To: design team
Subject: kick-off, lobby guide robot

Public service halls want a machine that greets visitors, answers them by voice and touch, and leads them to the right counter. We will build a wheeled guide robot with a 27 inch portrait touch screen, a head that turns and nods, and two arms that point but carry nothing. Plan for 1,000 a year.

We sell through dealers. Their technicians work on site with hand tools, so they must be able to change the battery, wheels and navigation sensor without taking off the head or arms.

**Space.** With its arms down the robot may be 700 mm wide, 650 mm deep and 1,700 mm high. It must turn on the spot in an 800 mm aisle between queue barriers. Two people must be able to lift it, so 65 kg is the limit. A visitor in a wheelchair has to use the screen, so its lower edge stays under 700 mm.

**Floor.** It works on dry indoor floors, with 1:12 ramps and sills of 8 mm. It should lead at 0.6 m/s or more. It must notice legs, table tops and the edge of a stair, and staff must be able to stop it at once.

**Rough handling.** A child may pull sideways on an arm's tip with 80 N, and a hand may lean on the head with 100 N. It must neither fall over nor break.

**Power.** The system is 24 V. It must run 6 hours at a mean draw of 75 W, and recharge within 5 hours while awake on our dock. The dock has an infrared beacon above a floor tongue with two contacts 52 mm apart, and gives 8 A.

**Given part.** The screen module measures 356 x 620 x 17 mm, weighs 4.3 kg and has the VESA 100 hole pattern.

We are service robot assemblers. Our fitters have hand tools and a small bench press, and there is no time on the line for trimming parts to fit.

## Design

**What the hall does to it**

I budget 50 kg, but the pieces add up to nearer 58 kg. That is an estimate until one is weighed, and I size with it.

A steady climb on a 1:12 ramp takes 58 x 9.81 / 12 = 47 N, plus about 11 N of rolling drag. Speeding up at 0.6 m/s2 adds 35 N. The total is 93 N.

On a hanging arm the child's pull acts 400 mm below a shoulder at 1,182 mm, so 782 mm above the floor. It tips the robot with 80 x 0.782 = 63 N m and bends the shoulder with 32 N m. On an arm raised level it tips with 80 x 1.182 = 95 N m.

**Turning between barriers**

Two drive wheels at the rear with one castor in front would need no springs. But with the axle 190 mm behind the middle, the bumper's front, 294 mm ahead of the middle, would sweep a circle of 970 mm. With the axle in the middle and the arms down, the farthest point is 313 mm away, so the circle is about 630 mm. That settles it: two drive wheels on a 460 mm track and four castors at x ±150, y ±190.

Six contacts need springs. At the foot of a 1:12 ramp the drive wheels must drop about 8 mm below the line of the castors, so each gets 10 mm of travel both ways. It slides in ball bushes on two ground 10 mm rods. Four springs of 4.2 N/mm, pressed 12 mm, give 51 N each, and 2 mm of compression remains at full droop. With 53 N of wheel units the drive wheels bear 257 N.

At a grip of 0.7 they push with 180 N. The front castors, trailing, carry about 176 N and need 153 N to climb 8 mm. Stiffer springs would grip better, but they would take weight off the castors, which steady the robot.

The wheels are 140 mm hub motors. A motor with its gearbox in line with the axle would have only some 85 mm between slider and battery tray. The ramp asks 93 / 2 x 0.07 = 3.3 N m of each, against 3.5 rated. The sill asks 5.4, against a peak of 10.

**Balance under a leaning screen**

The screen leans back 7 degrees and its middle is about 127 mm ahead of the axle. The 5.3 kg battery lies low and 70 mm behind the axle, which cancels most of that moment.

Under the child's pull the far castors lift early, at 313 x 0.13 = 41 N m, and the robot leans on its springs. Once the far wheel hangs clear, 570 N acts 130 mm from the near castors' worst contact and gives 74 N m. The near wheel carries 128 N, 100 mm farther out, and adds 13. That holds a pull on a hanging arm, but not the 95 N m on a level one. The castors already stand as far out as they can swivel inside the skirt.

**Seeing out of the base**

The lidar looks through a 40 mm slot round the front of the base. It hangs from the upper deck, so nothing below blocks it. The four columns that carry the torso stand behind the slot's rear wall, which leaves a view of about 230 degrees.

A slot at shin height misses table tops. A depth camera under the screen looks level and sees them, and sees the floor from about 0.75 m ahead. Three ultrasonic sensors cover the front and one the rear. Six drop sensors look at the floor.

**A skin that comes off round the arms**

Load-bearing covers would save the frame, but then the front could not come off with head and arms in place. So a welded frame of 25 x 1.5 steel tube carries screen, arms and head. With the arm level, the pull makes 80 x 0.923 = 74 N m at its feet. Even one post alone would see only 76 MPa, against 235.

The torso covers part on the plane of the neck and shoulder axes. The seam halves each shoulder opening, and front and back slide away from each other. It is 1.5 mm wide to absorb the frame's welding error, so that nobody need trim covers. Tongues on both halves keep the flanks level.

The screen is screwed by its VESA holes to a sheet tray, which also holds the front cover and bolts to the frame.

**Arms that give way**

An arm weighs about 0.8 kg. With its centre at half reach, which is pessimistic, it needs 0.8 x 9.81 x 0.215 = 1.7 N m when level. The bus servo is rated 1.4 N m, so direct drive has no reserve. A 2:1 spur pair gives about 2.5.

A friction clutch protects the teeth: 510 N x 0.3 x 14.5 mm x 2 faces = 4.4 N m, or about 10 N at the tip. An encoder behind the clutch still knows the arm's angle after a slip.

The sideways pull bypasses the clutch. The 6001 bearings, 46 mm apart, see about 700 N each against a static rating of some 2.3 kN. The 12 mm shaft with its 5 mm bore sees 32,000 / 165 = 195 MPa, so it is quenched and tempered 42CrMo4, which yields at 650 or more and has room for the notch at the collar and the nut's pull. A 100 mm aluminium plate spreads the moment to six bosses in the arm, at most about 220 N a screw.

**A head that is safe to touch**

The same servo and tooth numbers turn the head. Its inertia asks under 0.3 N m, and the servo is limited to 2.5. A fourth servo nods the head directly. With the centre of 2.4 kg as much as 30 mm off the axis it needs 0.7 N m, and it is limited to 1 N m, or 9 N at the neck slot. The shells are turned about the nod axis, so the gap to the neck stays even, and a shutter closes the slot from inside.

**Power, stopping and leads**

A 24 V, 24 Ah iron phosphate pack holds 576 Wh. Under the front, in line with a three-channel infrared receiver, two copper strips at 52 mm pitch meet the dock's contacts. The stop button on the upper back has two contacts: one makes the driver brake the wheels, the other drops a relay that cuts the servos. The bumper's contact chain and a watchdog sit in that same relay circuit. When the drive supply dies, relays short the motor phases.

One trunk of leads rises through 40 mm holes in both decks behind the lidar's field. Arm and head leads pass through hollow shafts.

**Covers and metal for 1,000 sets**

Thermoformed covers would need every boss bonded on. Moulded ABS brings bosses, tongues and wells with it, with 3 mm walls on large covers, 2.5 mm on small ones, and draft throughout. Flat and bent metal is laser-cut, pillars are sawn and tapped, and shafts and housings are turned. Servos, motors, castors, sensors and computers are bought.

**Building and servicing**

The base is stacked upward from the chassis plate: rods, sliders, springs, lidar deck, covers, upper deck, dome, frame. Neck and shoulder units are pressed together on the bench. Head, arms and front follow, then lidar, computers and back, and last the wheels and battery.

The battery slides out backward once the rear panel is off. Wheels and castors come out downward. For lidar, computers and fuses the back is the only cover to come off; the computer plate then lifts out first.

**Check against the brief**

- Size: met, 606 x 576 x 1,542 mm with arms down.
- Turning in 800 mm: met with the arms down, about 630 mm. With an arm held out level it needs about 960 mm, so the robot turns on the spot only once both arm encoders read hanging arms.
- Mass under 65 kg: met on the 58 kg estimate, to be weighed. It is over my own budget, and the wider base and the brakes must share the 7 kg that are left.
- Screen: met, VESA 100, lower edge at 596 mm.
- Speed: met, 0.7 m/s, but only where the camera has seen free floor. Elsewhere it creeps at 0.25 m/s.
- Ramp: met for driving, missed for standing. There is no holding brake, so without power it creeps down; it must park on level floor. A hard stop downhill makes it nod. Both hub motors need spring-applied brakes of about 2.5 N m each, also after a staff stop: the ramp asks 47 / 2 x 0.07 = 1.6 N m, and a much stronger brake that closes at speed could pitch the robot forward. They draw current, need a hand release and must find their room outboard, in the wider base.
- 8 mm sill: not shown. It needs a grip of 153 / 257 = 0.6, and 0.7 is my guess, to be tested on polished stone. If the wheels slip there, the castors must be larger.
- Legs and table tops: to be tested.
- Stair edge: to be tested. From 0.25 m/s it stops in 26 + 15 = 41 mm. The front sensors lead trailing castors by 78 mm. After a turn on the spot a castor can touch 12 mm ahead of its pivot, which leaves 58 - 12 = 46 mm. An edge met at some 45 degrees passes between two sensors and leaves only 45 mm, or 22 after such a turn. Whether the castor swings round in time must be worked out, or the outer sensors moved forward. Just after reversing the lead is only 38 mm, but the robot reverses only to leave the dock, 300 mm along the way it came. So the castors have just crossed the next 300 - 40 = 260 mm of floor, and with a trail of 20 mm they swing round well within that.
- Stopping by staff: met on level floor, missed on a slope, where it stops, then creeps down. On the driver's ramp of 1.2 m/s2 it stops from 0.7 m/s in 0.49 / 2.4 = 0.2 m, though the button is reached from behind.
- 80 N on an arm: missed for balance. The robot stands with the arm hanging, but the same pull on a level arm can tip it. Castors and skirt must go wider, with the near castors' worst contact more than 95 / 570 = 0.17 m out; the lean decides how much more. Beside the 558 mm bumper the width limit leaves (700 - 558) / 2 = 71 mm a side, with a turning circle of about 730 mm; whether that covers the lean must be tried. Shaft and bearings hold by calculation; the 3 mm shoulder plate behind them is still to be calculated, and the moulded arm is to be tested.
- 100 N on the head: met for balance, since pressing down on its edge tips with 100 x (0.147 - 0.13) = 2 N m, against 74. Missed for strength: above the nod axis the steel inside sees about 141 MPa, against 235, but a hand 42 mm behind that axis brings it to 235. The head carrier needs thicker sheet or a narrower window, then a test.
- Six hours: met, 576 / 75 = 7.7 h with a new pack, and six hours until it has lost 22% of its capacity. A 20 Ah pack would fall short after 6%, and the brakes' current could use up the 480 / 6 - 75 = 5 W that it has to spare. With a guessed 5 W for the brakes the 24 Ah pack lasts six hours until 17% is lost. Such a day takes 6 x 80 / 24 = 20 Ah, which is back in 4.1 h.
- Recharge: met after six hours at 75 W, 18.75 Ah / (8 - 3.1 A) = 3.8 h. From empty it takes 24 / 4.9 = 4.9 h, too close to five to count on before it is timed.
- Dock: contact pitch met, 52 mm. Height open: the strips lie 24 mm above the floor, and our dock's drawing must tell us how high the tongue's contacts stand.
- Voice and touch: microphones, speakers and touch screen are in; speech in a noisy hall is to be tested.
- No trimming: not shown. The frame's drawing needs a welding tolerance that the 1.5 mm seam can take.
- Service: met. Skirt, lidar tray and dome are one-piece rings and stay on, so a broken one means a long strip-down.
- 1,000 a year: the tooling suits it; not costed.

The wider stance, the wheel brakes and the stronger head carrier are not in the model that follows. It can't be released until all three are in and tried.

design.py (build123d, millimetres) builds the pieces and their assembly, and ends with product, the parts list, where each made piece names the folder of its shop programs. Its other words: bodies: what moves as one, the first standing still; joins: how the copies of a body hold; joints: a tree, each at 0 in the pose drawn; stops: copies that meet at the end of a range; couples: gears, screws, belts and cables; rolls: how it runs on the floor; springs: their two ends; cables: drawn only; order: each copy with the way it comes from, and how far; show: about six seconds of the product at work; along: threaded on before the wire is fixed; yearly: how many are made in a year; spec: the ratings, loads, sizes and flows of such a product; drives: what moves each axis; tools: tool points with their payload. Part 1 of 5:

FILE: design.py
"""Lobby guide robot: a sprung differential base, a 27 inch portrait screen, two paddle arms and a head that turns and nods."""

import functools
import math
from bisect import bisect
from itertools import accumulate

from build123d import *


WALL = 3  # large mouldings
THIN = 2.5  # head, neck and arm mouldings
SEAM = 0.5  # between neighbouring covers
TAPE = 0.1  # bond line under trims and lenses
DRAFT = 1
WALL_R, THIN_R, RIB_R = 1.5, 1.2, 0.6  # inside corners of the large and the thin mouldings, and roots of ribs and lips
CLEAR = {3: 3.4, 4: 4.5, 5: 5.5, 6: 6.6, 8: 9}  # clearance holes
CLINCH_HOLE = {3: 4.2, 4: 5.4, 6: 8.7}  # M3 standoffs, M4 and M6 nuts
RIVET_NUT = (6, 9, 1, 10)  # M4: hole, head, the head's thickness, and length under it
LEAD_HOLE = 5  # for a thin cable
BOSS_SMALL = (6.5, 2.3)  # outside and pilot for a 2.9 tapping screw
BOSS_LARGE = (8, 3.3)  # outside and pilot for a 4.2 tapping screw

# Base covers
BASE_W, BASE_D, BASE_FULL = 534, 564, 2.7  # plan at the foot of the skirt, a superellipse
SKIRT_Z, LEDGE_Z, SKIRT_TOP = 30, 178, 198
LEDGE_IN, FLANGE_IN = 14, 42  # from the plan to the top of the ledge, and to the edge of the flange
SKIRT_SCREW_IN, SKIRT_SCREW_ANGLES = 30, (0, 60, 120, 180, 240, 300)
TAB_Z, TAB_W_LOW, TAB_W_HIGH = 167, 104, 142
DOCK_EYE_Z, DOCK_EYE_PITCH, DOCK_EYE_D = 184, 27, 11
TRAY_IN, SLOT_Z0, SLOT_Z1 = 4, 210, 250
SLOT_BACK = [(-300, 70), (-135, -132), (135, -132), (300, 70)]  # rear wall of the lidar slot
TRAY_OPENING = (256, -122, 185)  # width, front and back
TRAY_GATES = [(side * TRAY_OPENING[0] / 2, y) for side in (-1, 1) for y in (TRAY_OPENING[1] + 25, TRAY_OPENING[2] - 25)]  # on the opening's edge
GATE_RELIEF = 10  # holes in the upper deck over the gates' vestiges
TRAY_SCREWS = [(-194, 100), (194, 100), (-100, 215), (100, 215)]
TRAY_FEET = (-125, -55)  # angles on the plan
LIDAR_Y, LIDAR_D, LIDAR_H = -200, 76, 41
BUMPER_Z0, BUMPER_Z1, BUMPER_T, BUMPER_END_Y = 31, 61, 12, -75
BUMPER_LEAD_ANGLE, BUMPER_LEAD_Z = -90, 48
# Dome rows: height, half width, front, back, fullness
DOME_BAND = (SLOT_Z1, 267, 281, 281, 2.7)
DOME_ROWS = [(290, 266, 280, 280, 2.7), (320, 263, 270, 268, 2.9), (350, 258, 249, 241, 3.4), (380, 251, 216, 200, 4.6), (405, 244, 190, 170, 6.5), (430, 237, 182, 158, 8.5), (462, 224, 179, 153, 11)]
WAIST_Z = DOME_ROWS[-1][0]
APRON_W, APRON_Z, APRON_SAG = 392, 406, 10  # the front panel's lower end, let into the dome
APRON_BACK = -160  # where its notch in the dome ends
DOME_OPENING = (350, -176, 138)  # width, front and back
DOME_PILLARS = [(x, y) for x in (-194, 194) for y in (-120, 100)]
SONAR_Z, SONAR_W, SONAR_H, SONAR_ANGLES = 269, 50, 22, (-140, -90, -40)
SONAR_PITCH, SONAR_D = 26, 16
REAR_NOTCH_W, REAR_NOTCH_Z = 204, 150  # the battery slides out through it

# Torso covers
AXIS_Y = 20  # plane of the neck and shoulder axes, and of the side seams
TORSO_W, TORSO_TOP, TORSO_BACK = 438, 1278, 150
TORSO_DRAFT, TORSO_EDGE_R, TORSO_TOP_R = 1.5, 20, 80
SIDE_SEAM = 1.5  # between front and back: it takes up the welded frame's error
TONGUE, TONGUE_PLAY = (1.25, 7, 100), (0.2, 2)  # thickness, reach past the middle of the seam and length; play across and along
TONGUES_Z = {-1: (530, 750, 970), 1: (640, 860, 1080)}  # on the front and on the back in turn, so that neither flank can be pushed in
KNEE_Z, KNEE_R = 500, 600  # the front tucks in below the screen
SCREEN_W, SCREEN_H, SCREEN_Y, SCREEN_Z, SCREEN_TILT = 336, 598, -143, 893, 7
BEZEL, BEZEL_DEPTH = 11, 7
DISPLAY_W, DISPLAY_H, DISPLAY_T = 356, 620, 17
TRAY_BOSSES = [(x, y) for x in (-186, 186) for y in (-285, -95, 95, 285)]
BOSS_MOAT = (11, 0.8)  # diameter and depth of the hollow in which each stands, against sink marks
DEPTH_EYE_Y, DEPTH_EYE_W, DEPTH_EYE_H = -349, 76, 22  # along the screen from its middle
EYE_BEVEL, EYE_DEPTH = 6, 2
MIC_Y, MIC_W, MIC_H, MIC_SLANT = 336, 116, 8, 55
TRIM_X, TRIM_T, TRIM_SIDE = 198, 3, 26
SIDE_LIGHT = (8, 4, 620, 44, 790)  # width, thickness, length, depth behind the front, and height of its middle
SHOULDER_Z, SHOULDER_HOLE = 1182, 60
POST_X, TUBE, TUBE_WALL, REAR_POST_Y = 140, 25, 1.5, 114
BACK_SEAT_Y = REAR_POST_Y + TUBE / 2 + RIVET_NUT[2]
BACK_SCREWS = [(x, z) for x in (-POST_X, POST_X) for z in (510, 820, 1130)]
HATCH_W, HATCH_H, HATCH_Z, HATCH_LEDGE = 230, 340, 740, 18
HATCH_SCREWS = [(x * (HATCH_W / 2 - 9), y * (HATCH_H / 2 - 30)) for x in (-1, 1) for y in (-1, 1)]
STOP_BUTTON_Z, STOP_HOLE, ANTENNA_X = 1150, 22.3, 70
SPEAKER_X, SPEAKER_Z, SPEAKER_PITCH, SPEAKER_STAND = 68, 1062, 53, 8
COLLAR_W, COLLAR_FRONT, COLLAR_BACK, COLLAR_DRAFT, COLLAR_R = 230, -78, 128, 4, 16
COLLAR_BAND = (1.2, 5)  # round its foot: how far it stands out, and its height over the torso
NOTCH_DRAFT = {-1: 0.6, 1: 0}  # of the torso's notches round it; in the back's, the mould's parting runs across the edge
COLLAR_ARCH = [(-80, 1284), (45, 1307), (132, 1295)]
COLLAR_FOOT_Z, SOCKET_D, SOCKET_Z = 1235, 121, 1284
COLLAR_HEEL_Z = 1249  # its rim ends square inside the back
COLLAR_EYE_Z, COLLAR_EYE_D = 1273, 11
COLLAR_SCREW_PCD = 46

# Neck and head; heights of the head count from its pitch axis
NECK_D, NECK_Z, NECK_RIM_Z, NECK_RIM_R, NECK_SEAT_D = 116, 1287, 1313, 190, 26
NECK_FLAT, NECK_BOSS_H, NECK_CIRCLIP = 12, 14, (24.9, 1.3, 1.2)  # the cover sits on a flat of the yaw shaft under a DIN 471 circlip: groove, its width, and the ring's
HEAD_Z, HEAD_W, HEAD_R, HEAD_FULL = 1420, 266, 112, 2.3
HEAD_CUT, EAR_HOLE, EAR_D, EAR_T, EAR_SEAT = 83, 60, 104, 3, 124
NECK_SLOT_W, NECK_SLOT_L = 32, 94  # its ends stop the nod at 18 degrees
SHUTTER, SHUTTER_T, SHUTTER_GAP = (52, 148, 8), 2, 0.7  # width, length and corner radius: it stands on the yoke and closes that slot from inside at every nod
SHUTTER_PITCH, SHUTTER_RIB = (40, 22), (1.2, 7, 38)  # its screws; thickness, height and half angle of the rib through each pair
SHUTTER_PILOT, SHUTTER_CORE_D = 12, 5  # below their pilot holes the bosses are cored wider from outside
HEAD_LIP, LIP_PLAY = (1.1, 2.5), 0.2  # thickness and height of the lip on the rear shell
VISOR = [(-100, -46), (100, -46), (116, -20), (116, 32), (88, 54), (-88, 54), (-116, 32), (-116, -20)]
VISOR_LAP, VISOR_T = 4, 2
VISOR_LAND = 0.8  # its rim is square to its skin, but for this much of it that runs along the pull
HELMET_W, HELMET_R, HELMET_TILT, CROWN_Z = 294, 122, 24, 95
CARRIER_FRONT, CARRIER_BACK, CARRIER_TOP = -65, 62, 77.5
FACE_SCREWS = [(x, z) for x in (-32, 32) for z in (-62, 65)]
NAPE_SCREWS = [(x, z) for z in (-24, 60) for x in (-12, 12)]
HELMET_SCREWS = [(-22, -25), (22, -25), (0, 35)]
CROWN_PEGS, CROWN_PEG_D = [(-55, 0), (55, 0)], 7

# Arms: X runs down from the shoulder axis, Y fore and aft, Z outward from the hub's face
ARM_X = 232
ARM_ROWS = [(-68, -68, 68, 9, 64, (2.3, 3), 24), (4, -68, 68, 9, 64, (2.3, 3), 24), (90, -66, 66, 23, 69, (2.3, 2.6), 35), (200, -59, 59, 25, 66, (2.3, 2.6), 37), (300, -46, 46, 18, 53, (2.3, 2.5), 30), (370, -32, 32, 10, 38, (2.2, 2.3), 21), (430, -22, 22, 6, 28, (2.2, 2.2), 16)]
ARM_ENDS = dict(start=(68, "dome"), end=(22, "dome"))
ARM_HUB_D, ARM_BLEND = 120, (26, 26)  # below the shoulder the hub blends into the blade: its reach, and the height at which it has that
ARM_SCREWS = [(-46, 0, 34), (110, -44, 44), (110, 44, 44), (320, 0, 35)]  # place, and height of the joint
ARM_LENS = (32, 170, 10)  # radius about the shoulder, length and radius of its tail
ARM_LENS_LAP, ARM_LENS_T = 6, 2
ARM_PILOT = (0.3, 2)  # play and depth of the collars that locate the outer shell's bosses
ARM_SLOT = 0.8  # at the hub and the tip, collar and screw hole are this much longer than wide, since the two shells shrink unalike
ARM_FLANGE_D, ARM_SEAT_D, ARM_SEAT_Z, ARM_FLANGE_PCD, ARM_PILOT_D = 52, 35, 12, 26, 14  # the shaft's end
ARM_WASHER_D, ARM_WASHER_T = 100, 4  # clamped on the shaft, it takes the arm's torque to six bosses
ARM_BOSSES, ARM_BOSS_PCD, ARM_RIB_T = 6, 88, 1.6
ARM_LIGHT = (85, 175, 10, 33)  # from, to, width and height of its seat
RING_D, RING_X0, RING_X1, RING_BORE = 122, 220, 230, 54
RING_FLARE, RING_FOOT_D = 32, 133  # it flares toward the torso's flank

# Chassis
PLATE_Z, PLATE_T = 32, 4
PLATE_TOP = PLATE_Z + PLATE_T
PLATE = (BASE_W - 24, BASE_D - 24, 198)  # width, depth and corner radius, also of the upper deck
LIDAR_DECK = (BASE_W - 44, BASE_D - 44, 188)
DECK_T = 3
DECK_TOP = SKIRT_TOP - WALL
DECK_Z = DECK_TOP - DECK_T
UPPER_TOP = SLOT_Z1 + DECK_T
PILLAR_PITCH, PILLAR_D, DOME_PILLAR_D = 220, 16, 12
WHEEL_D, WHEEL_W, TRACK = 140, 45, 460  # 5.5 inch hub motor
AXLE_D, AXLE_FLATS, AXLE_L = 15, 13, 42
STATOR_D, STATOR_W, STATOR_SLOTS = 98, 22, 27
ROD_X, ROD_PITCH, ROD_D = 185, 90, 10
ROD_SPIGOT, ROD_FIT = (8, 2.5), 0.02  # each end stands in a reamed hole
DROOP, BUMP = 10, 10  # travel of a wheel
SLIDER, CLAMP, CLAMP_PITCH = (30, 120, 40), (26, 48, 8), 30
AXLE_Z = (WHEEL_D - AXLE_FLATS) / 2  # its lower flat, which stands 0.5 out of the slider for the clamp
SLIDER_Z = AXLE_Z + 0.5
SLIDER_TOP = SLIDER_Z + SLIDER[2]
BUSH_D, BUSH_L, BUSH_BORE, BUSH_Z = 19, 55, 19.04, PLATE_TOP + DROOP  # LM10LUU
BUSH_SEAT = BUSH_Z + BUSH_L - SLIDER_Z
AXLE_WAY = (160, 52)  # inner end and width of the gap in the chassis plate through which a wheel is changed
WHEEL_GAP = 4  # between a wheel and the chassis plate
GUIDE_FLANGE = (26, 2)
# 51 N each as fitted, and still seated at full droop: the drive wheels grip enough to push the castors over a sill, and leave them the weight that steadies the robot
SPRING_D, SPRING_WIRE, SPRING_COILS, SPRING_FREE = 26, 3, 16, 98
SPRING_L = DECK_Z - GUIDE_FLANGE[1] - SLIDER_TOP
CASTOR_X, CASTOR_Y = 150, 190  # as far out as they can swivel inside the skirt
CASTOR_HOLE, CASTOR_MOUTH = 112, 90  # the chassis plate's corners are open
CASTOR_D, CASTOR_W, CASTOR_H, CASTOR_TRAIL, CASTOR_PLATE, CASTOR_PITCH = 65, 20, 90, 20, 54, 40
BRIDGE_T, BRIDGE_W, BRIDGE_LEG, BRIDGE_END = 4, 60, 58, 88  # from the castor's axis inward
BRIDGE_SCREW_IN, BRIDGE_SCREW_PITCH = 78, 40
BRIDGE_SCREW, BRIDGE_WASHER = (5, 8), (10, 0.6)  # the lock washer also keeps the tip below the plate's top, where the battery's tray slides
BATTERY, BATTERY_SHEET, BATTERY_PAD = (165, 240, 90), 1.5, 2
BATTERY_Y, BATTERY_Z = 70, PLATE_TOP + BATTERY_SHEET  # it balances the screen, and slides out backward with its tray and strap
BATTERY_SOCKET_X, BATTERY_SOCKET_Z = 60, 70
BATTERY_WAY = (64, 316, BATTERY_Y + 6)  # width, length and middle of the window for the nuts under the tray
STRAP_W, STRAP_END, BATTERY_TAB_W, BATTERY_RIM = 64, 150, 110, 25
BATTERY_STUD, BATTERY_STUDS = (5.5, 1.6), [(-45, -142), (45, -142)]  # shoulder screws, under whose heads the tray's front slides
BATTERY_SCREWS = [(-40, 52), (40, 52)]  # as seen from behind
PAD = (60, 180, 4, 3)  # width, length, corner radius and free thickness
STRAP_SCREWS = [(x, y) for x in (-18, 18) for y in (-139, 139)]
DROP_SENSORS, DROP_SENSOR_D = [(side * x, y) for x, y in ((116, -248), (232, -136), (116, 248)) for side in (-1, 1)], 12
PANEL_Y, PANEL_W, PANEL_Z, PANEL_T = 267, 198, (PLATE_TOP + 1, 148), 2  # the battery's door
BRACKET_X, BRACKET_W, BRACKET_T, BRACKET_FOOT, BRACKET_TOP = 93, 14, 3, 222, 138
BRACKET_SCREWS, PANEL_SCREWS_Z = (230, 244), (62, 130)
SWITCH_AT, SWITCH_HOLE, SOCKET_AT, SOCKET_HOLE = (-32, 118), 23, (32, 118), 16.2  # as seen from behind
REAR_SONAR_Z = 82
CONTACT_Y, CONTACT_PITCH, CONTACT_BLOCK, CONTACT_STRIP = -215, 52, (116, 90, 3), (24, 70, 5)  # under the front, in line with the docking eyes
CONTACT_SCREW_PITCH, BLOCK_PITCH, CONTACT_BLOCK_R, CONTACT_WINDOW = 50, (102, 70), 6, (76, 64)
TERMINAL_Y, TERMINAL_WINDOW = -11, (36, 12)  # each lug lies straight on its strip, in a window of the block
LUG, LUG_BARREL = (8, 4.3, 1.6, 18), (4.2, 2.6, 7)  # width, hole, thickness and length; outside, bore and length
TERMINAL_SCREW, TERMINAL_WASHERS = (4, 8), ((8, 0.8), (7.6, 0.9))  # its plain and its spring washer
TRUNK_Y, TRUNK_HOLE, MOTOR_HOLE_X, MOTOR_HOLE = 160, 40, 105, 20  # grommet holes
LIDAR_PITCH = (40, 44)
LIDAR_PLATE, LIDAR_PLATE_SCREWS, LIDAR_LEAD_HOLE = (116, 84), [(-49, -169), (49, -169)], 14  # the lidar hangs from it through the upper deck
DECK_WINDOW = (160, 236)  # over the motor driver, the power board and its fuses
LID_W, LID_Y, LID_TOP = 186, (-156, 136), UPPER_TOP + DECK_T  # the computer plate, which closes that window
LID_SCREWS = [(-86, -146), (86, -146), (-80, 128), (80, 128)]
DOCK_RECEIVER, DOCK_RECEIVER_Y = (100, 44, 15), -250
DOCK_RECEIVER_SCREWS = [(-43, -234), (43, -234)]
DRIVER, DRIVER_Y, DRIVER_PITCH = (130, 97, 31), -68, (144, 70)
COMPUTER, COMPUTER_Y, COMPUTER_PITCH = (130, 110, 42), -100, (144, 80)
CONVERTER, CONVERTER_X, CONVERTER_PITCH = (70, 58, 28), 131, 72  # on the frame's feet
SOCKET_ROW_Z = 13
BOARD_T, BOARD_HOLE, BOARD_EDGE, STANDOFF_L = 1.6, 3.2, 5, 8
POWER_BOARD, POWER_BOARD_Y = (150, 100), 68
CONTROLLER, CHASSIS_CONTROLLER_Y, BODY_CONTROLLER_Y = (140, 90), 74, -112
ANDROID, ANDROID_Y = (146, 102), 118
# Middles of the sockets on the two boards
POWER_PORTS = {"battery": (50, 36), "switch": (-4, 40), "logic": (-16, 39), "stop": (-27, 40), "charger": (-40, 40), "dock": (-56, 40), "sense": (-68, -4),
               "edge": (-68, -28), "enable": (-26, -43), "driver": (13, -40), "servos": (-16, -3), "right phases": (42, -38), "left phases": (57, -38)}
CONTROLLER_PORTS = {"supply": (-62, -4), "servo supply": (-47, -27), "host": (63, 26), "sense": (63, 9), "fan": (63, -8), "dock": (-63, 19),
                    **{f"bus {k + 1}": (14.5 * k - 32, -28) for k in range(4)}, **{f"light {k + 1}": (6.5 * k + 24, -39) for k in range(6)},
                    **{f"sensor {k + 1}": (9.5 * k - 47.5, 38) for k in range(11)}}

# Torso frame
FOOT_T, FOOT_X, FOOT_Y = 6, (95, 160), (-172, 135)
POST_Z0, POST_Z1 = UPPER_TOP + FOOT_T, 1230
TOP_BAR_W, TOP_BAR_SCREW_X = 35, 115
CROSS_TUBE_Z = 550
RAIL_Y, RAIL_W, RAIL_T, RAIL_DEPTH, RAIL_SCREW_X = 200, 30, 4, 49, 189
SCREEN_STANDOFF_D = 14
POST_DEPTH = RAIL_DEPTH + RAIL_T + TUBE / 2
TRAY_W, TRAY_H, TRAY_T, TRAY_FLANGE, TRAY_DEPTH = 400, 630, 1.2, 15, BEZEL_DEPTH + DISPLAY_T
VESA = 100
DEPTH_CAMERA, DEPTH_CAMERA_PITCH = (90, 25, 18), 45
CAMERA_BEND = SCREEN_TILT  # it looks level, 32 degrees up and down: at the floor from 0.75 m before the bumper, a table top from 0.2 m, and the robot's whole height from 1.45 m
CAMERA_BEND_Y, CAMERA_SEAT, CAMERA_TAB = -335, 12, (70, 24)  # the tray's tab: its bend, the camera's middle below that, its width and length
SHOULDER_PLATE_X, SHOULDER_PLATE_T, SHOULDER_PLATE_Y, SHOULDER_PLATE_LOW = 170, 3, (-60, 126), 1110
BRACE_Z, BRACE_D = 1122, 16  # bosses on the posts, which hold the lower corners of the shoulder plate's legs
SHOULDER_PLATE_Z = POST_Z1 + FOOT_T
FAN_Y, FAN, FAN_PITCH = 105, (60, 15), 50

# Shoulder and yaw units. Their z counts from the gear side of the shoulder plate toward the output.
SHOULDER_RANGE, YAW_RANGE, PITCH_RANGE, OVERRUN = (-20, 90), (-45, 45), (-15, 15), 5
BEARINGS = {"6001": (12, 28, 8, 17.1), "6805": (25, 37, 7, 28.8), "626": (6, 19, 6, 10.2)}  # bore, outside, width, inner ring
SHOULDER = dict(bearing="6001", housing=56, spigot=32, pcd=41, length=56, rib=24, collar=16, thread=10, pitch=1, bore=5, tail=37)
YAW = dict(bearing="6805", housing=64, spigot=41, pcd=50, length=SOCKET_Z - WALL - SHOULDER_PLATE_Z, rib=34, collar=28, thread=20, pitch=1.5, flat=7.5, bore=11, tail=35)
BEARING_IN = 1  # bearings lie this far inside the ends of their housing
RIB_PLAY = 0.2  # the inboard bearing stops on the sleeve between the inner rings, this far short of the housing's rib
STEP_PLAY = 0.5  # a shaft's step stays this far inside its spacer, so that the nut clamps the rings
SEAT_FIT, IDLER_FIT, JOURNAL_FIT = 0.02, 0.01, 0.005  # bearing seats are N7, the idler's M7, and journals k5
MODULE, WHEEL_TEETH, PINION_TEETH, BACKLASH = 1.5, 40, 20, 0.2
GEAR_W, GEAR_WEB = 8, 3
GEAR_CENTRES = MODULE * (WHEEL_TEETH + PINION_TEETH) / 2
SECTOR_T, SECTOR_HUB_R, SECTOR_R = 3, 22, 30
STOP_D, STOP_L, STOP_HOLE_D = 6, 30, 6.1  # hardened dowel, bonded in a reamed hole
YAW_STOP_R, YAW_STOP_SEAT = 26, 12  # it reaches through the plate into the gap of the yaw sector
ARM_STOP_R, ARM_STOP_SEAT, NOTCH_W = 22, 24.5, 8  # it stands in a notch of the shaft's flange, so that a push against the stop twists neither shaft nor gears
FRICTION_D, FRICTION_T, PRESSURE_T = 36, 2, 4
# The clutch is a unit on a steel hub of its own, set on a bench. The hub sits on a hexagon of the shaft, and a nut at 15 N m clamps it against the inner rings.
CLUTCH_FLANGE_T, CLUTCH_BORE, CLUTCH_PLAY, CLUTCH_END = 3, 22, 0.2, -30  # the gear and the friction washers turn on its spigot
CLUTCH_THREAD, CLUTCH_PITCH, CLUTCH_SEAT = 16, 1, 12.05
PLATE_HEX, TAIL_HEX, HEX_PLAY = 19, 10, 0.03  # across the flats of the broached holes in the pressure plate and in the hub
TAIL_HEX_D, TAIL_HEX_Z = 11.3, -26  # over the corners of the shaft's hexagon, and its end
YAW_WASHER = (37, 21, 3)  # ISO 7089 M20
GEAR_HUB = (36, 3, 26, GEAR_WEB + 0.2)  # flange and spigot: the yaw nut clamps this hub, and not the gear
GEAR_PEG_D, GEAR_PEG_R, GEAR_PEG_ANGLES = 6, 22.5, (90, 180, 270)  # the yaw gear drives the sector by these
PEG_PLAY, PEG_SLOT = 0.1, 1  # they stand in radial slots, this much wider and longer, which take up the gear's shrinkage without backlash
ENCODER, ENCODER_GAP, ENCODER_SCREWS = (27, 16, 3), 1, [(34.5, -4.5), (34.5, 4.5)]  # reads the arm's own angle, past the clutch
ENCODER_RING = (24, 16.05, 3)
DISC_SPRING = (31.5, 16.3, 0.8, 1.45)  # DIN 2093 C31.5: outside, inside, thickness, height as fitted (1.85 free), which gives 510 N
SERVO, SERVO_AXIS, SERVO_EARS, SERVO_EAR_T, SERVO_PITCH = (40.4, 20), 10.1, 54.5, 2.5, (49.5, 10)  # standard servo case
SERVO_UP, SERVO_DOWN, HORN_Z, HORN_D, HORN_PCD = 10, 26.7, 16.5, 20, 14
GEAR_Z = SHOULDER_PLATE_T + SERVO_EAR_T - HORN_Z  # the shoulder servos' ears lie outside the plate
YAW_GEAR_Z = -HORN_Z  # the yaw servo's lie under it, so that it comes out downward
CLUTCH_Z = GEAR_Z - GEAR_WEB - FRICTION_T - PRESSURE_T  # where the disc spring bears

# Inside of the head
YOKE_Z, YOKE_T, YOKE_W, YOKE_TOP, YOKE_PCD, YOKE_PILOT_D = -75, 4, 36, 22, 20, 13
CARRIER_X, CARRIER_T, CARRIER_W, CARRIER_ARM_W, CARRIER_TAB_W, CARRIER_LOW = 62, 3, 80, 36, 40, -68
YOKE_X = CARRIER_X - HORN_Z
KEY_HOLE = 7  # in the carrier's top, over each of the yoke's screws: the head lifts off whole
IDLER_D, IDLER_L, IDLER_PCD, IDLER_PIN_PCD, IDLER_PIN_D = 33, 12, 26, 18, 9
ANVIL_HOLE = 15  # in the yoke: an anvil backs the idler's inner ring through it while the pin is pressed in
EYE_DISPLAY, EYE_Z = (140, 60, 5), 8

SCREEN = Plane((0, SCREEN_Y, SCREEN_Z), (1, 0, 0), (0, -math.cos(math.radians(SCREEN_TILT)), math.sin(math.radians(SCREEN_TILT))))
BACK = Plane((0, TORSO_BACK, 0), (-1, 0, 0), (0, 1, 0))
HELMET = Plane.XY.rotated((-HELMET_TILT, 0, 0))
UP = (Align.CENTER, Align.CENTER, Align.MIN)
DOWN = (Align.CENTER, Align.CENTER, Align.MAX)
FAR = 1500


def tan(degrees):
    return math.tan(math.radians(degrees))


def polar(radius, degrees):
    return radius * math.cos(math.radians(degrees)), radius * math.sin(math.radians(degrees))


def bolt_circle(pcd, count, start=0):
    return [polar(pcd / 2, start + k * 360 / count) for k in range(count)]


def grid(across, along):
    return [(x * across / 2, y * along / 2) for x in (-1, 1) for y in (-1, 1)]


def slab(x=(-FAR, FAR), y=(-FAR, FAR), z=(-FAR, FAR)):
    """A block between the given limits."""
    return Solid.make_box(x[1] - x[0], y[1] - y[0], z[1] - z[0], Plane((x[0], y[0], z[0])))


def taper(at, way, d, length, draft=DRAFT):
    """A drafted round body that is d across at its start and widens along way."""
    return Solid.make_cone(d / 2, d / 2 + length * tan(draft), length, Plane(at, z_dir=way))


def boss(at, way, size, length):
    """A screw boss from its free end to the wall behind it, cored for its whole length."""
    return taper(at, way, size[0], length, 0.6).cut(taper(at, way, size[1], length, -0.6))


def well(at, way, d, floor, inset, length=70):
    """The recess for a screw head in a cover: at inset 0 its hollow, at inset 1 its outside."""
    return taper(Vector(at) + Vector(way) * floor * (1 - inset), way, d + 2 * floor * inset, length)


def edges_at(shape, z):
    """The edges of a shape that lie level at height z."""
    return shape.edges().filter_by(lambda edge: all(abs((edge @ t).Z - z) < 0.01 for t in (0, 0.3, 0.7, 1)))


def round_top(room, radius):
    """The room inside a cover, rounded where its roof meets its wall."""
    return room.fillet(radius, room.faces().filter_by(GeomType.PLANE).sort_by(Axis.Z)[-1].edges())


def spigot_seat(d):
    """A drafted bore that slips on a spigot of diameter d."""
    return taper((0, 0, -1), (0, 0, 1), d + 2 * TAPE, 20, 0.6)


def oval_point(half_w, front, back, full, degrees):
    """A point of a superellipse, and its outward normal."""
    c, s = polar(1, degrees)
    k = (abs(c) ** full + abs(s) ** full) ** (-1 / full)
    half_d = (front + back) / 2
    normal = Vector(math.copysign(abs(c) ** (full - 1), c) / half_w, math.copysign(abs(s) ** (full - 1), s) / half_d).normalized()
    return Vector(half_w * k * c, half_d * k * s + (back - front) / 2), normal


def plan_point(degrees, inset, z=0):
    point, normal = oval_point(BASE_W / 2, BASE_D / 2, BASE_D / 2, BASE_FULL, degrees)
    return point - normal * inset + Vector(0, 0, z)


def ring(points):
    return Wire([Edge.make_spline(points, periodic=True, parameters=list(range(len(points) + 1)))])


def plan_body(steps):
    """A body on the base's plan through steps of (inset, height)."""
    return Solid.make_loft([ring([plan_point(a, inset, z) for a in range(90, 450, 10)]) for inset, z in steps], ruled=True)


def section(x, y0, y1, z0, z1, n, mid, slope, side):
    """The outline across X at x: y0 to y1 wide at height mid, z0 to z1 high. n: 2 an ellipse, 3 full, 6 nearly square; (above, below) if they differ. Both halves lean in from mid by slope, the draft."""
    y, half, edges = (y0 + y1) / 2, (y1 - y0) / 2, []
    for high, power in zip((z1 - mid, z0 - mid), n if isinstance(n, tuple) else (n, n)):
        if abs(high) < 1e-6:
            edges.append(Edge.make_line((x, y1, mid), (x, y0, mid)))
            continue
        lean = min(slope * abs(high), 0.6 * half)
        turns = [k * math.pi / 400 for k in range(401)]
        rise = [abs(math.sin(t)) ** (2 / power) if 0 < k < 400 else 0 for k, t in enumerate(turns)]
        fine = [Vector(x, y + (half - lean * r) * math.copysign(abs(math.cos(t)) ** (2 / power), math.cos(t)), mid + high * r) for t, r in zip(turns, rise)]
        run = [0, *accumulate((b - a).length for a, b in zip(fine, fine[1:]))]
        spots = [(bisect(run, s := run[-1] * k / 12) - 1, s) for k in range(1, 12)]
        points = [fine[0], *(fine[i] + (fine[i + 1] - fine[i]) * ((s - run[i]) / (run[i + 1] - run[i])) for i, s in spots), fine[-1]]
        ways = [Vector(0, -lean, way * high).normalized() * (run[-1] / 12) for way in (1, -1)]
        edges.append(Edge.make_spline(points, ways, parameters=list(range(13)), scale=False))
    return Wire([edges[side < 0], Edge.make_line((x, y0, mid), (x, y1, mid))] if side else edges)


def rounded(s, depth, how):
    """Rows that close the end s over depth: a "dome", a barrel about "y" or "z" (which narrows at its tip, for draft), or "flat" with an edge of that radius."""
    x, y0, y1, z0, z1, n, mid = s
    y, out = (y0 + y1) / 2, []
    for f in (0.12, 0.2, 0.3, 0.4, 0.5, 0.6, 0.7, 0.8, 0.87, 0.93, 0.97, 0.99, 1):
        fy, fz = {"dome": (f, f), "y": (1, f), "z": (f, 1 - (1 - f) ** 4 * 1.3), "flat": (1, 1)}[how]
        edge = abs(depth) * (1 - f) * (how == "flat")
        out.append((x + depth * (1 - math.sqrt(1 - f * f)), y + (y0 - y) * fy + edge, y + (y1 - y) * fy - edge, mid + (z0 - mid) * fz + edge, mid + (z1 - mid) * fz - edge, n, mid))
    return out


def even(rows):
    """Rows at even steps, on curves that pass through the given ones and never overshoot them: a loft through uneven sections bulges."""
    flat = [(*r[:5], *(r[5] if isinstance(r[5], tuple) else (r[5], r[5])), r[6]) for r in rows]
    steps = [math.hypot(b[0] - a[0], max(abs(v - u) for u, v in zip(a[1:5], b[1:5]))) for a, b in zip(flat, flat[1:])]
    rates = [[(v - u) / h for u, v in zip(a, b)] for a, b, h in zip(flat, flat[1:], steps)]
    slopes = [rates[0], *([2 * p * q / (p + q) if p * q > 0 else 0 for p, q in zip(a, b)] for a, b in zip(rates, rates[1:])), rates[-1]]
    out, count = [], min(max(round(sum(steps) / 15), 20), 40)
    for i in range(count):
        s, k = i * sum(steps) / (count - 1), 0
        while k < len(steps) - 1 and s > steps[k]:
            s, k = s - steps[k], k + 1
        t, h = s / steps[k], steps[k]
        r = [(1 + 2 * t) * (1 - t) ** 2 * a + t * (1 - t) ** 2 * h * p + t * t * (3 - 2 * t) * b + t * t * (t - 1) * h * q for a, b, p, q in zip(flat[k], flat[k + 1], slopes[k], slopes[k + 1])]
        out.append((*r[:5], (r[5], r[6]), r[7]))
    return out


def laid(rows, wall, start, end, past):
    rows = [(*r[:5], r[5] if len(r) > 5 else 2.5, r[6] if len(r) > 6 else (r[3] + r[4]) / 2) for r in rows]
    if wall:
        slope = lambda k, i: (rows[min(k + 1, len(rows) - 1)][i] - rows[max(k - 1, 0)][i]) / (rows[min(k + 1, len(rows) - 1)][0] - rows[max(k - 1, 0)][0])
        rows = [(r[0], *(r[i] + wall * math.hypot(1, slope(k, i)) * (1 if i % 2 else -1) for i in range(1, 5)), *r[5:]) for k, r in enumerate(rows)]
    for way, how in ((1, start), (-1, end)):
        first, rest = (rows[0], rows[1:]) if way > 0 else (rows[-1], rows[-2::-1])
        first = (first[0] + way * (wall if how else -past * bool(wall)), *first[1:])
        rows = ((rounded(first, way * max(how[0] - wall, 1), how[1]) if how else [first]) + rest)[::way]
    return even(rows)


def body(rows, wall=0.0, start=None, end=None, side=0, past=1.0, draft=1.5, at=Plane.XY):
    """A smooth solid along X through rows (x, y0, y1, z0, z1, n, mid); n and mid may be left off; mid = z0 (a flat bottom) is for solid bodies with square or dome ends only.
    start, end: (depth, "dome", "y", "z" or "flat") closes that end inside the first or last x, round or with an edge radius, and the next row lies further in than depth; None cuts it square and leaves it open.
    With wall: the room inside, which runs past an open end. side: 1 or -1 gives only what lies above or below mid; a room then reaches 1 past it, so that a half shell is the one less the other. at: where X, Y and Z lie."""
    rows = [(*r[:6], r[6] - side * bool(wall)) for r in laid(rows, wall, start, end, past)]
    near = [(rows[max(k - 1, 0)], rows[min(k + 1, len(rows) - 1)]) for k in range(len(rows))]
    steep = [min(math.hypot(1, max(abs(b[1] - a[1]), abs(b[2] - a[2])) / (b[0] - a[0])), 4) for a, b in near]
    return Solid.make_loft([at * section(*r, math.tan(math.radians(draft)) * s, side) for r, s in zip(rows, steep)])


def beyond(rows, side, start=None, end=None, reach=1000.0, at=Plane.XY):
    """For the mould of the half on that side: all that lies on the other side of its parting, which runs 0.5 inside the rim (a cut along an edge fails)."""
    line = [Vector(r[0], -reach, r[6] + 0.5 * side) for r in laid(rows, 0, start, end, 0)]
    a, b, out = line[0], line[-1], Vector(reach, 0, 0)
    top = Edge.make_spline(line) if max(p.Z for p in line) - min(p.Z for p in line) > 1e-6 else Edge.make_line(a, b)
    corners = [b, b + out, Vector(b.X + reach, -reach, -side * reach), Vector(a.X - reach, -reach, -side * reach), a - out, a]
    rim = Wire([top, *(Edge.make_line(p, q) for p, q in zip(corners, corners[1:]))])
    return Solid.extrude(at * Face(rim), at.y_dir * 2 * reach)


# Holes that are drilled after moulding: mouth, way, diameter, depth
DOCK_EYES = [(Vector(k * DOCK_EYE_PITCH, -BASE_D / 2, DOCK_EYE_Z), Vector(0, 1, 0), DOCK_EYE_D, 14) for k in (-1, 0, 1)]
COLLAR_EYE = [(Vector(0, COLLAR_FRONT, COLLAR_EYE_Z), Vector(0, 1, 0), COLLAR_EYE_D, 10)]
HELMET_HOLES = [(HELMET.to_local_coords(Vector(x, y, CROWN_Z)), HELMET.to_local_coords(Vector(0, 0, -1)), d, 6) for places, d in ((HELMET_SCREWS, CLEAR[3]), (CROWN_PEGS, CROWN_PEG_D + 0.5)) for x, y in places]


def bores(holes):
    return [Solid.make_cylinder(d / 2, depth + 1, Plane(at - way, z_dir=way)) for at, way, d, depth in holes]


# Outer bodies. Each takes an inset: 0 is the show face, the wall's thickness the room inside.


@functools.cache
def skirt_body(inset):
    lean = (LEDGE_Z - SKIRT_Z) * tan(DRAFT)
    return plan_body([(inset, SKIRT_Z - inset), (lean + inset, LEDGE_Z - 0.3 * inset), (LEDGE_IN + 0.6 * inset, SKIRT_TOP - inset)])


def tab_zone(gap):
    """The trapezoid of the docking eyes, as a prism from the front."""
    rise = SKIRT_TOP + 1 - TAB_Z
    spread = (TAB_W_HIGH - TAB_W_LOW) / 2 * (rise + 5) / rise
    low, high = TAB_W_LOW / 2 + gap, TAB_W_LOW / 2 + spread + gap
    with BuildPart() as zone:
        with BuildSketch(Plane.XZ.offset(BASE_D / 2 - LEDGE_IN - 6)) as outline:
            Polygon((-low, TAB_Z - gap), (low, TAB_Z - gap), (high, TAB_Z + rise + 5), (-high, TAB_Z + rise + 5), align=None)
            fillet(outline.vertices().group_by(Axis.Y)[0], 6 + gap)
        extrude(amount=40)
    return zone.part


def rear_notch():
    with BuildPart() as notch:
        with BuildSketch(Plane.XZ.offset(-BASE_D / 2 + 25)) as outline:
            with Locations((0, REAR_NOTCH_Z / 2)):
                Trapezoid(REAR_NOTCH_W + 2 * REAR_NOTCH_Z * tan(3), REAR_NOTCH_Z, 87)
            fillet(outline.vertices().group_by(Axis.Y)[-1], 10)
        extrude(amount=-200)
    return notch.part


def moulded_skirt():
    with BuildPart() as skirt:
        add(skirt_body(0))
        add(round_top(skirt_body(WALL), WALL_R), mode=Mode.SUBTRACT)
        add(plan_body([(FLANGE_IN, SKIRT_TOP - 10), (FLANGE_IN, SKIRT_TOP + 10)]), mode=Mode.SUBTRACT)
        add(tab_zone(SEAM), mode=Mode.SUBTRACT)
        add(rear_notch(), mode=Mode.SUBTRACT)
        with Locations(*[plan_point(a, SKIRT_SCREW_IN, SKIRT_TOP) for a in SKIRT_SCREW_ANGLES]):
            Hole(CLEAR[4] / 2, 5)
    return skirt.part


BUMPER_HOLE = [(plan_point(BUMPER_LEAD_ANGLE, 0, BUMPER_LEAD_Z), -oval_point(BASE_W / 2, BASE_D / 2, BASE_D / 2, BASE_FULL, BUMPER_LEAD_ANGLE)[1], LEAD_HOLE, 8)]


def make_skirt():
    with BuildPart() as skirt:
        add(moulded_skirt())
        add(bores(BUMPER_HOLE), mode=Mode.SUBTRACT)
    return skirt.part


@functools.cache
def tray_body(inset):
    """A flat floor in front, and behind the lidar's field a hump that closes the slot."""
    low = TAB_Z - 5 - inset
    with BuildPart() as slot:
        for z in (SLOT_Z0 - inset, SLOT_Z1 + 10):
            with BuildSketch(Plane.XY.offset(z)) as outline:
                Polygon(*SLOT_BACK[::-1], (-300, -350), (300, -350), align=None)
                fillet([v for v in outline.vertices() if abs(v.X) < 200], 30)
                offset(amount=inset + (z - SLOT_Z0 + 10) * tan(2), kind=Kind.INTERSECTION)
        loft(ruled=True)
        fillet(slot.faces().sort_by(Axis.Z)[0].edges(), WALL_R + inset)
    return plan_body([(TRAY_IN + inset, low), (TRAY_IN + inset + (SLOT_Z1 - low) * tan(DRAFT), SLOT_Z1 - inset)]).cut(slot.part)


def tray_room():
    """The room under the tray, rounded along its roof and all the way round its outer wall."""
    room = tray_body(WALL)
    wall, roof = room.faces().filter_by(GeomType.BSPLINE).sort_by(SortBy.AREA)[-1], room.faces().sort_by(Axis.Z)[-1]
    return room.fillet(WALL_R, [edge for edge in (*wall.edges(), *roof.edges()) if edge.bounding_box().min.Z > SKIRT_TOP])


def tray_wells(inset):
    return [well((x, y, SKIRT_TOP - WALL), (0, 0, 1), 13, THIN, inset, 60) for x, y in TRAY_SCREWS]


def tray_underside():
    """All below the tray's rim but its tab."""
    return slab(z=(0, SKIRT_TOP + 1)).cut(tab_zone(0))


def moulded_lidar_tray():
    with BuildPart() as tray:
        add(tray_body(0))
        add(tray_room(), mode=Mode.SUBTRACT)
        add(tray_underside(), mode=Mode.SUBTRACT)
        add([w & slab(z=(0, SLOT_Z1 - 1)) for w in tray_wells(1)])
        add(tray_wells(0), mode=Mode.SUBTRACT)
        add([boss(plan_point(a, SKIRT_SCREW_IN, SKIRT_TOP), (0, 0, 1), BOSS_LARGE, SLOT_Z0 - SKIRT_TOP - 1) for a in TRAY_FEET])
        with Locations(*[(x, y, SKIRT_TOP) for x, y in TRAY_SCREWS]):
            Hole(CLEAR[4] / 2, 5)
        with BuildSketch(Plane.XY.offset(SLOT_Z1 - 5)):
            width, front, back = TRAY_OPENING
            with Locations((0, (front + back) / 2)):
                RectangleRounded(width, back - front, 8)
        extrude(amount=10, mode=Mode.SUBTRACT)
    return tray.part


def make_lidar_tray():
    with BuildPart() as tray:
        add(moulded_lidar_tray())
        add(bores(DOCK_EYES), mode=Mode.SUBTRACT)
    return tray.part


def make_bumper():
    with BuildPart() as bumper:
        add(plan_body([(3 - BUMPER_T, BUMPER_Z0), (-BUMPER_T, BUMPER_Z0 + 4), (-BUMPER_T, BUMPER_Z1 - 6), (4 - BUMPER_T, BUMPER_Z1)]))
        add(plan_body([(-TAPE - 10 * tan(DRAFT), SKIRT_Z - 10), (-TAPE + 50 * tan(DRAFT), SKIRT_Z + 50)]), mode=Mode.SUBTRACT)
        add(slab(y=(BUMPER_END_Y, FAR)), mode=Mode.SUBTRACT)
    return bumper.part


@functools.cache
def dome_body(inset):
    """An upright band and, above a soft crease, the dome that narrows to the torso's footprint."""
    rows = [(r[0], r[2], -r[3], r[4], r[5][0]) for r in even([(z, -w, w, -front, back, full, 0) for z, w, front, back, full in DOME_ROWS])]
    angles = range(90, 450, 5)
    nets = [[oval_point(*row[1:], a) for a in angles] for row in rows]
    rings = []
    for k, row in enumerate(rows):
        low, high = max(k - 1, 0), min(k + 1, len(rows) - 1)
        slopes = [(a[0] - b[0]).dot(n) / (rows[high][0] - rows[low][0]) for a, b, (_, n) in zip(nets[low], nets[high], nets[k])]
        rings.append(ring([p - n * inset * math.hypot(1, s) + Vector(0, 0, row[0]) for (p, n), s in zip(nets[k], slopes)]))
    foot = ring([p - n * inset + Vector(0, 0, SLOT_Z1 - inset) for p, n in (oval_point(*DOME_BAND[1:], a) for a in angles)])
    dome = Solid.make_loft(rings).fuse(Solid.make_loft([foot, rings[0]], ruled=True))
    return dome & slab(z=(0, WAIST_Z - inset)) if inset else dome


def apron_zone(gap, front=-FAR, back=APRON_BACK):
    """The front panel's apron, as a prism from the front."""
    half = APRON_W / 2 + gap
    with BuildPart() as zone:
        with BuildSketch(Plane.XZ.offset(-back)):
            with BuildLine():
                sag = ThreePointArc((-half, APRON_Z + APRON_SAG - gap), (0, APRON_Z - gap), (half, APRON_Z + APRON_SAG - gap))
                Polyline(sag @ 1, (half + 2, WAIST_Z + 20), (-half - 2, WAIST_Z + 20), sag @ 0)
            make_face()
        extrude(amount=back - front)
    return zone.part


def sonar_plane(degrees):
    point, normal = oval_point(*DOME_BAND[1:], degrees)
    return Plane(point + Vector(0, 0, SONAR_Z), Vector(0, 0, 1).cross(normal), normal)


SONAR_HOLES = [(p.from_local_coords((x, 0, 1)), -p.z_dir, SONAR_D, 12) for p in map(sonar_plane, SONAR_ANGLES) for x in (-SONAR_PITCH / 2, SONAR_PITCH / 2)]


def moulded_dome():
    with BuildPart() as dome:
        add(dome_body(0))
        add(round_top(dome_body(WALL), WALL_R), mode=Mode.SUBTRACT)
        add(apron_zone(SEAM), mode=Mode.SUBTRACT)
        width, front, back = DOME_OPENING
        with BuildSketch(Plane.XY.offset(WAIST_Z - 5)):
            with Locations((0, (front + back) / 2)):
                RectangleRounded(width, back - front, 8)
        extrude(amount=10, mode=Mode.SUBTRACT)
        with Locations(*[(x, y, WAIST_Z) for x, y in DOME_PILLARS]):
            Hole(CLEAR[6] / 2, 5)
    return dome.part


def make_dome():
    with BuildPart() as dome:
        add(moulded_dome())
        add(bores(SONAR_HOLES), mode=Mode.SUBTRACT)
    return dome.part


def screen_y(z, depth=0):
    """Where a plane at that depth behind the screen's surround lies at height z."""
    return SCREEN_Y + (z - SCREEN_Z) * tan(SCREEN_TILT) + depth * math.hypot(1, tan(SCREEN_TILT))


@functools.cache
def torso_profile(inset, side=0):
    """The torso seen from the side, as a prism across it; with a side, only that half, run on past the seam."""
    low, lap = APRON_Z - 20, 20
    front_z, back_z = (TORSO_TOP - run * tan(TORSO_DRAFT) for run in (AXIS_Y - screen_y(TORSO_TOP), TORSO_BACK - AXIS_Y))
    knee, brow, nape = (screen_y(KNEE_Z), KNEE_Z), (screen_y(front_z), front_z), (TORSO_BACK, back_z)
    front, back = [brow, knee, (knee[0] + (KNEE_Z - low) * tan(SCREEN_TILT), low)], [(TORSO_BACK, low), nape]
    seam = [(AXIS_Y - side * lap, low), (AXIS_Y - side * lap, TORSO_TOP + abs(side) * lap * tan(TORSO_DRAFT))]
    outline = {-1: front + seam, 0: front + back + seam[1:], 1: back + seam[::-1]}[side]
    with BuildPart() as prism:
        with BuildSketch(Plane.YZ) as profile:
            Polygon(*outline, align=None)
            if inset:
                offset(amount=-inset, kind=Kind.INTERSECTION)
            for corner, radius in ((knee, KNEE_R), (brow, TORSO_TOP_R), (nape, TORSO_TOP_R)):
                if corner in outline:
                    fillet(profile.vertices().sort_by_distance((*corner, 0))[0], radius - inset)
        extrude(amount=TORSO_W, both=True)
    return prism.part


@functools.cache
def torso_body(inset, side):
    """The front (side -1) or the back (side 1) of the torso, drafted from the side seam, with rounded edges."""
    run = 300
    wide, narrow = (TORSO_W / 2 - inset + way * run * tan(TORSO_DRAFT) for way in (1, -1))
    with BuildPart() as torso:
        with BuildSketch():
            Polygon(*[(-wide, AXIS_Y - side * run), (wide, AXIS_Y - side * run), (narrow, AXIS_Y + side * run), (-narrow, AXIS_Y + side * run)][::side], align=None)
        extrude(amount=FAR)
        add(torso_profile(inset, side), mode=Mode.INTERSECT)
        flanks = torso.faces().sort_by(Axis.X)
        fillet([e for f in (flanks[0], flanks[-1]) for e in f.edges() if (e.center().Y - AXIS_Y) * side > 0 and e.center().Z > APRON_Z - 10], TORSO_EDGE_R - inset)
        add(slab(y=sorted((AXIS_Y, -side * FAR))), mode=Mode.SUBTRACT)
    return torso.part


def collar_notch(side):
    """Front and back are cut round the collar, so that either comes off with the collar and the head in place"""
    out = COLLAR_BAND[0] + SEAM
    half, start, end = COLLAR_W / 2 + out, AXIS_Y - side * 20, (COLLAR_BACK if side > 0 else COLLAR_FRONT) + side * out
    with BuildPart() as notch:
        with BuildSketch(Plane.XY.offset(COLLAR_FOOT_Z)) as outline:
            mouth = half + abs(end - start) * tan(NOTCH_DRAFT[side])
            Polygon(*[(-mouth, start), (mouth, start), (half, end), (-half, end)][::side], align=None)
            fillet([v for v in outline.vertices() if abs(v.Y - end) < 1], COLLAR_R + out)
        extrude(amount=70, taper=COLLAR_DRAFT)
    return notch.part


def torso_openings(side):
    """What is cut from either half's rim: the waist, the neck and the shoulders."""
    waist = slab(z=(0, WAIST_Z + SEAM))
    shoulders = Solid.make_cylinder(SHOULDER_HOLE / 2, 2 * TORSO_W, Plane((-TORSO_W, AXIS_Y, SHOULDER_Z), z_dir=(1, 0, 0)))
    return [waist if side > 0 else waist.cut(apron_zone(0)), collar_notch(side), shoulders]

def lap(z, x0, x1, length, side, y0, y1):
    """A drafted block inside each flank at height z. It runs from y0 to y1, which count from the seam away from that side."""
    blocks = []
    for hand in (1, -1):
        with BuildPart(mode=Mode.PRIVATE) as block:
            for y in (y0, y1):
                with BuildSketch(Plane.XZ.offset(side * y - AXIS_Y - SIDE_SEAM / 2)):
                    with Locations((hand * (x0 + x1) / 2, z)):
                        Rectangle(x1 - x0 - 2 * y * tan(0.6), length - 2 * y * tan(15))
            loft(ruled=True)
        blocks.append(block.part)
    return blocks


def tongues(side):
    thickness, reach, length = TONGUE
    inside = TORSO_W / 2 - WALL
    return [block for z in TONGUES_Z[side] for block in lap(z, inside, inside + thickness, length, side, -SIDE_SEAM / 2 - 0.5, reach)]


def rebates(side, grow=0):
    """Where that half makes room for the other's tongues."""
    (thickness, reach, length), (across, along) = TONGUE, TONGUE_PLAY
    inside = TORSO_W / 2 - WALL
    return [block for z in TONGUES_Z[-side] for block in lap(z, inside - 2, inside + thickness + across + grow, length + 2 * (along + grow), -side, 0, reach + SIDE_SEAM + grow)]


def bezel_body(inset):
    """The bevelled hollow round the screen, in the screen's frame."""
    with BuildPart() as bezel:
        for z, grow in ((1, BEZEL * (1 + 1 / (BEZEL_DEPTH - 1))), (1 - BEZEL_DEPTH, 0)):
            with BuildSketch(Plane.XY.offset(z)):
                RectangleRounded(SCREEN_W + 2 * (grow + 2 * inset), SCREEN_H + 2 * (grow + 2 * inset), 4 + grow + 2 * inset)
        loft(ruled=True)
        if inset:
            extrude(bezel.faces().sort_by(Axis.Z)[0], amount=inset / WALL)
    return bezel.part


def side_light_plane(side):
    """On the torso's flank, with y along the screen."""
    y = screen_y(SIDE_LIGHT[4], SIDE_LIGHT[3])
    normal = Vector(side, -tan(TORSO_DRAFT), 0).normalized()
    return Plane((side * (TORSO_W / 2 - (AXIS_Y - y) * tan(TORSO_DRAFT)), y, SIDE_LIGHT[4]), SCREEN.y_dir.cross(normal), normal)


SIDE_LIGHT_HOLES = [(SCREEN.to_local_coords(side_light_plane(s).from_local_coords((0, 20 - SIDE_LIGHT[2] / 2, 1))), Vector(-s, 0, 0), LEAD_HOLE, 8) for s in (1, -1)]


def microphone_slot(play=0):
    with BuildSketch(mode=Mode.PRIVATE) as slot:
        Trapezoid(MIC_W, MIC_H, MIC_SLANT, rotation=180)
        fillet(slot.vertices(), 1.5)
        if play:
            offset(amount=-play / 2)
    return slot.sketch


def eye_bevel():
    """The bevel round the depth camera's window, in the screen's frame."""
    with BuildPart() as bevel:
        for z, grow in ((0, EYE_BEVEL), (-EYE_DEPTH, 0)):
            with BuildSketch(Plane.XY.offset(z)):
                with Locations((0, DEPTH_EYE_Y)):
                    SlotOverall(DEPTH_EYE_W + 2 * grow, DEPTH_EYE_H + 2 * grow)
        loft(ruled=True)
    return bevel.part


def moulded_torso_front():
    """Built in the screen's frame: the surround lies on z = 0."""
    tray_z = -BEZEL_DEPTH - DISPLAY_T
    with BuildPart() as front:
        add(SCREEN.to_local_coords(torso_body(0, -1).cut(torso_body(WALL, -1)).cut(*torso_openings(-1), slab(z=(0, APRON_Z - 5)), *rebates(-1))))
        add([SCREEN.to_local_coords(tongue) for tongue in tongues(-1)])
        add(bezel_body(WALL) & slab(z=(-FAR, -1)))
        add([bezel_body(0), eye_bevel()], mode=Mode.SUBTRACT)
        with BuildSketch(Plane.XY.offset(-30)):
            RectangleRounded(SCREEN_W, SCREEN_H, 4)
            with Locations((0, DEPTH_EYE_Y)):
                SlotOverall(DEPTH_EYE_W, DEPTH_EYE_H)
            with Locations((0, MIC_Y)):
                add(microphone_slot())
        extrude(amount=40, mode=Mode.SUBTRACT)
        add([taper((x, y, BOSS_MOAT[1] - WALL), (0, 0, -1), BOSS_MOAT[0], BOSS_MOAT[1], 45) for x, y in TRAY_BOSSES], mode=Mode.SUBTRACT)
        add([boss((x, y, tray_z), (0, 0, 1), BOSS_LARGE, -tray_z - 1) for x, y in TRAY_BOSSES])
    return front.part


def make_torso_front():
    with BuildPart() as front:
        add(moulded_torso_front())
        add(bores(SIDE_LIGHT_HOLES), mode=Mode.SUBTRACT)
    return front.part


def back_wells(inset):
    return [well((x, z, BACK_SEAT_Y - TORSO_BACK), (0, 0, 1), 12, WALL, inset, 30) for x, z in BACK_SCREWS]


def hatch_recess(inset):
    with BuildPart() as recess:
        with BuildSketch(Plane.XY.offset(-WALL - inset)):
            with Locations((0, HATCH_Z)):
                RectangleRounded(HATCH_W + 2 * (SEAM + inset), HATCH_H + 2 * (SEAM + inset), 14 + SEAM + inset)
        extrude(amount=10, taper=-2)
        fillet(edges_at(recess, -WALL - inset), RIB_R + inset / 3)
    return recess.part


def make_torso_back():
    """Built in the frame of the back: its flat lies on z = 0, and y is the height."""
    under_skin = slab(z=(-FAR, -1))
    speakers = [(x, SPEAKER_Z) for x in (-SPEAKER_X, SPEAKER_X)]
    with BuildPart() as back:
        add(BACK.to_local_coords(torso_body(0, 1).cut(torso_body(WALL, 1)).cut(*torso_openings(1), slab(y=(0, AXIS_Y + SIDE_SEAM)), *rebates(1))))
        add([BACK.to_local_coords(tongue) for tongue in tongues(1)])
        add([s & under_skin for s in (hatch_recess(WALL), *back_wells(1))])
        fillet(edges_at(back, -WALL).filter_by_position(Axis.X, -HATCH_W / 2 - 2 * WALL, HATCH_W / 2 + 2 * WALL).filter_by_position(Axis.Y, HATCH_Z - HATCH_H / 2 - 2 * WALL, HATCH_Z + HATCH_H / 2 + 2 * WALL), THIN_R)
        add([hatch_recess(0), *back_wells(0)], mode=Mode.SUBTRACT)
        add([taper((x, HATCH_Z + y, -16), (0, 0, 1), BOSS_LARGE[0], 12) for x, y in HATCH_SCREWS])
        add([boss((x + u, z + v, -WALL - SPEAKER_STAND), (0, 0, 1), BOSS_SMALL, SPEAKER_STAND + 1) for x, z in speakers for u, v in grid(SPEAKER_PITCH, SPEAKER_PITCH)])
        add([boss((x, z, -WALL - SPEAKER_STAND), (0, 0, 1), (63, 60), SPEAKER_STAND + 1) for x, z in speakers])
        fillet(edges_at(back, -WALL).filter_by(GeomType.CIRCLE).filter_by(lambda edge: edge.is_closed), RIB_R)
        add([taper((x, HATCH_Z + y, -17), (0, 0, 1), BOSS_LARGE[1], 16, -0.6) for x, y in HATCH_SCREWS], mode=Mode.SUBTRACT)
        with BuildSketch(Plane.XY.offset(1)):
            with Locations((0, HATCH_Z)):
                RectangleRounded(HATCH_W - 2 * HATCH_LEDGE, HATCH_H - 2 * HATCH_LEDGE, 8)
            with Locations((0, STOP_BUTTON_Z)):
                Circle(STOP_HOLE / 2)
            with Locations(*BACK_SCREWS):
                Circle(CLEAR[5] / 2)  # room to set the back against the front
            with Locations(*speakers):
                for k in range(-3, 4):
                    with Locations((0, 7 * k)):
                        SlotOverall(2 * math.sqrt(26**2 - (7 * k) ** 2), 3)
        extrude(amount=-30, mode=Mode.SUBTRACT)
    return back.part


@functools.cache
def trim_body(inset):
    """The torso as it would be if it were as large as its trims, in the screen's frame."""
    return torso_body(inset, -1).solid().fuse(torso_body(inset, 1).solid()).moved(SCREEN.location.inverse())


def trim_limits():
    """What is cut from the trim: its side edge and its two ends, the upper one at the seam."""
    return [SCREEN.to_local_coords(s) for s in (torso_profile(TRIM_SIDE), slab(z=(0, WAIST_Z + SEAM)), slab(y=(AXIS_Y - SEAM, FAR)))]


@functools.cache
def make_left_trim():
    with BuildPart() as trim:
        add(trim_body(-TRIM_T) & slab(x=(TRIM_X, FAR)))
        add(trim_body(-TAPE), mode=Mode.SUBTRACT)
        for limit in trim_limits():
            add(limit, mode=Mode.SUBTRACT)
    return trim.part


def make_right_trim():
    with BuildPart() as trim:
        add(mirror(make_left_trim(), Plane.YZ, mode=Mode.PRIVATE))
    return trim.part


def collar_walls(inset):
    with BuildPart() as walls:
        with BuildSketch(Plane.XY.offset(COLLAR_FOOT_Z - inset)):
            with Locations((0, (COLLAR_FRONT + COLLAR_BACK) / 2)):
                RectangleRounded(COLLAR_W - 2 * inset, COLLAR_BACK - COLLAR_FRONT - 2 * inset, COLLAR_R - inset)
        extrude(amount=90, taper=COLLAR_DRAFT)
    return walls.part


def collar_seat(gap):
    """What the collar's rim follows: the inside of the front and the back, in whose notches it stands."""
    return torso_profile(WALL + SEAM - gap)


@functools.cache
def collar_body(inset):
    with BuildPart() as collar:
        add(collar_walls(inset))
        with BuildSketch(Plane.YZ):
            with BuildLine():
                arch = ThreePointArc(*[(y, z - inset) for y, z in COLLAR_ARCH])
                Polyline(arch @ 1, (COLLAR_ARCH[-1][0], COLLAR_FOOT_Z - 10), (COLLAR_ARCH[0][0], COLLAR_FOOT_Z - 10), arch @ 0)
            make_face()
        extrude(amount=COLLAR_W, both=True, mode=Mode.INTERSECT)
        fillet(collar.faces().sort_by(Axis.Z)[-1].edges(), 7 - inset)
        add(taper((0, AXIS_Y, SOCKET_Z - inset), (0, 0, 1), SOCKET_D + 2 * inset, 40, 6), mode=Mode.SUBTRACT)
        if inset == WALL:
            fillet(collar.faces().filter_by(GeomType.CONE).sort_by(SortBy.AREA)[-1].edges().filter_by(GeomType.BSPLINE), WALL_R)
        fillet(edges_at(collar, SOCKET_Z - inset), WALL_R + inset)
    return collar.part
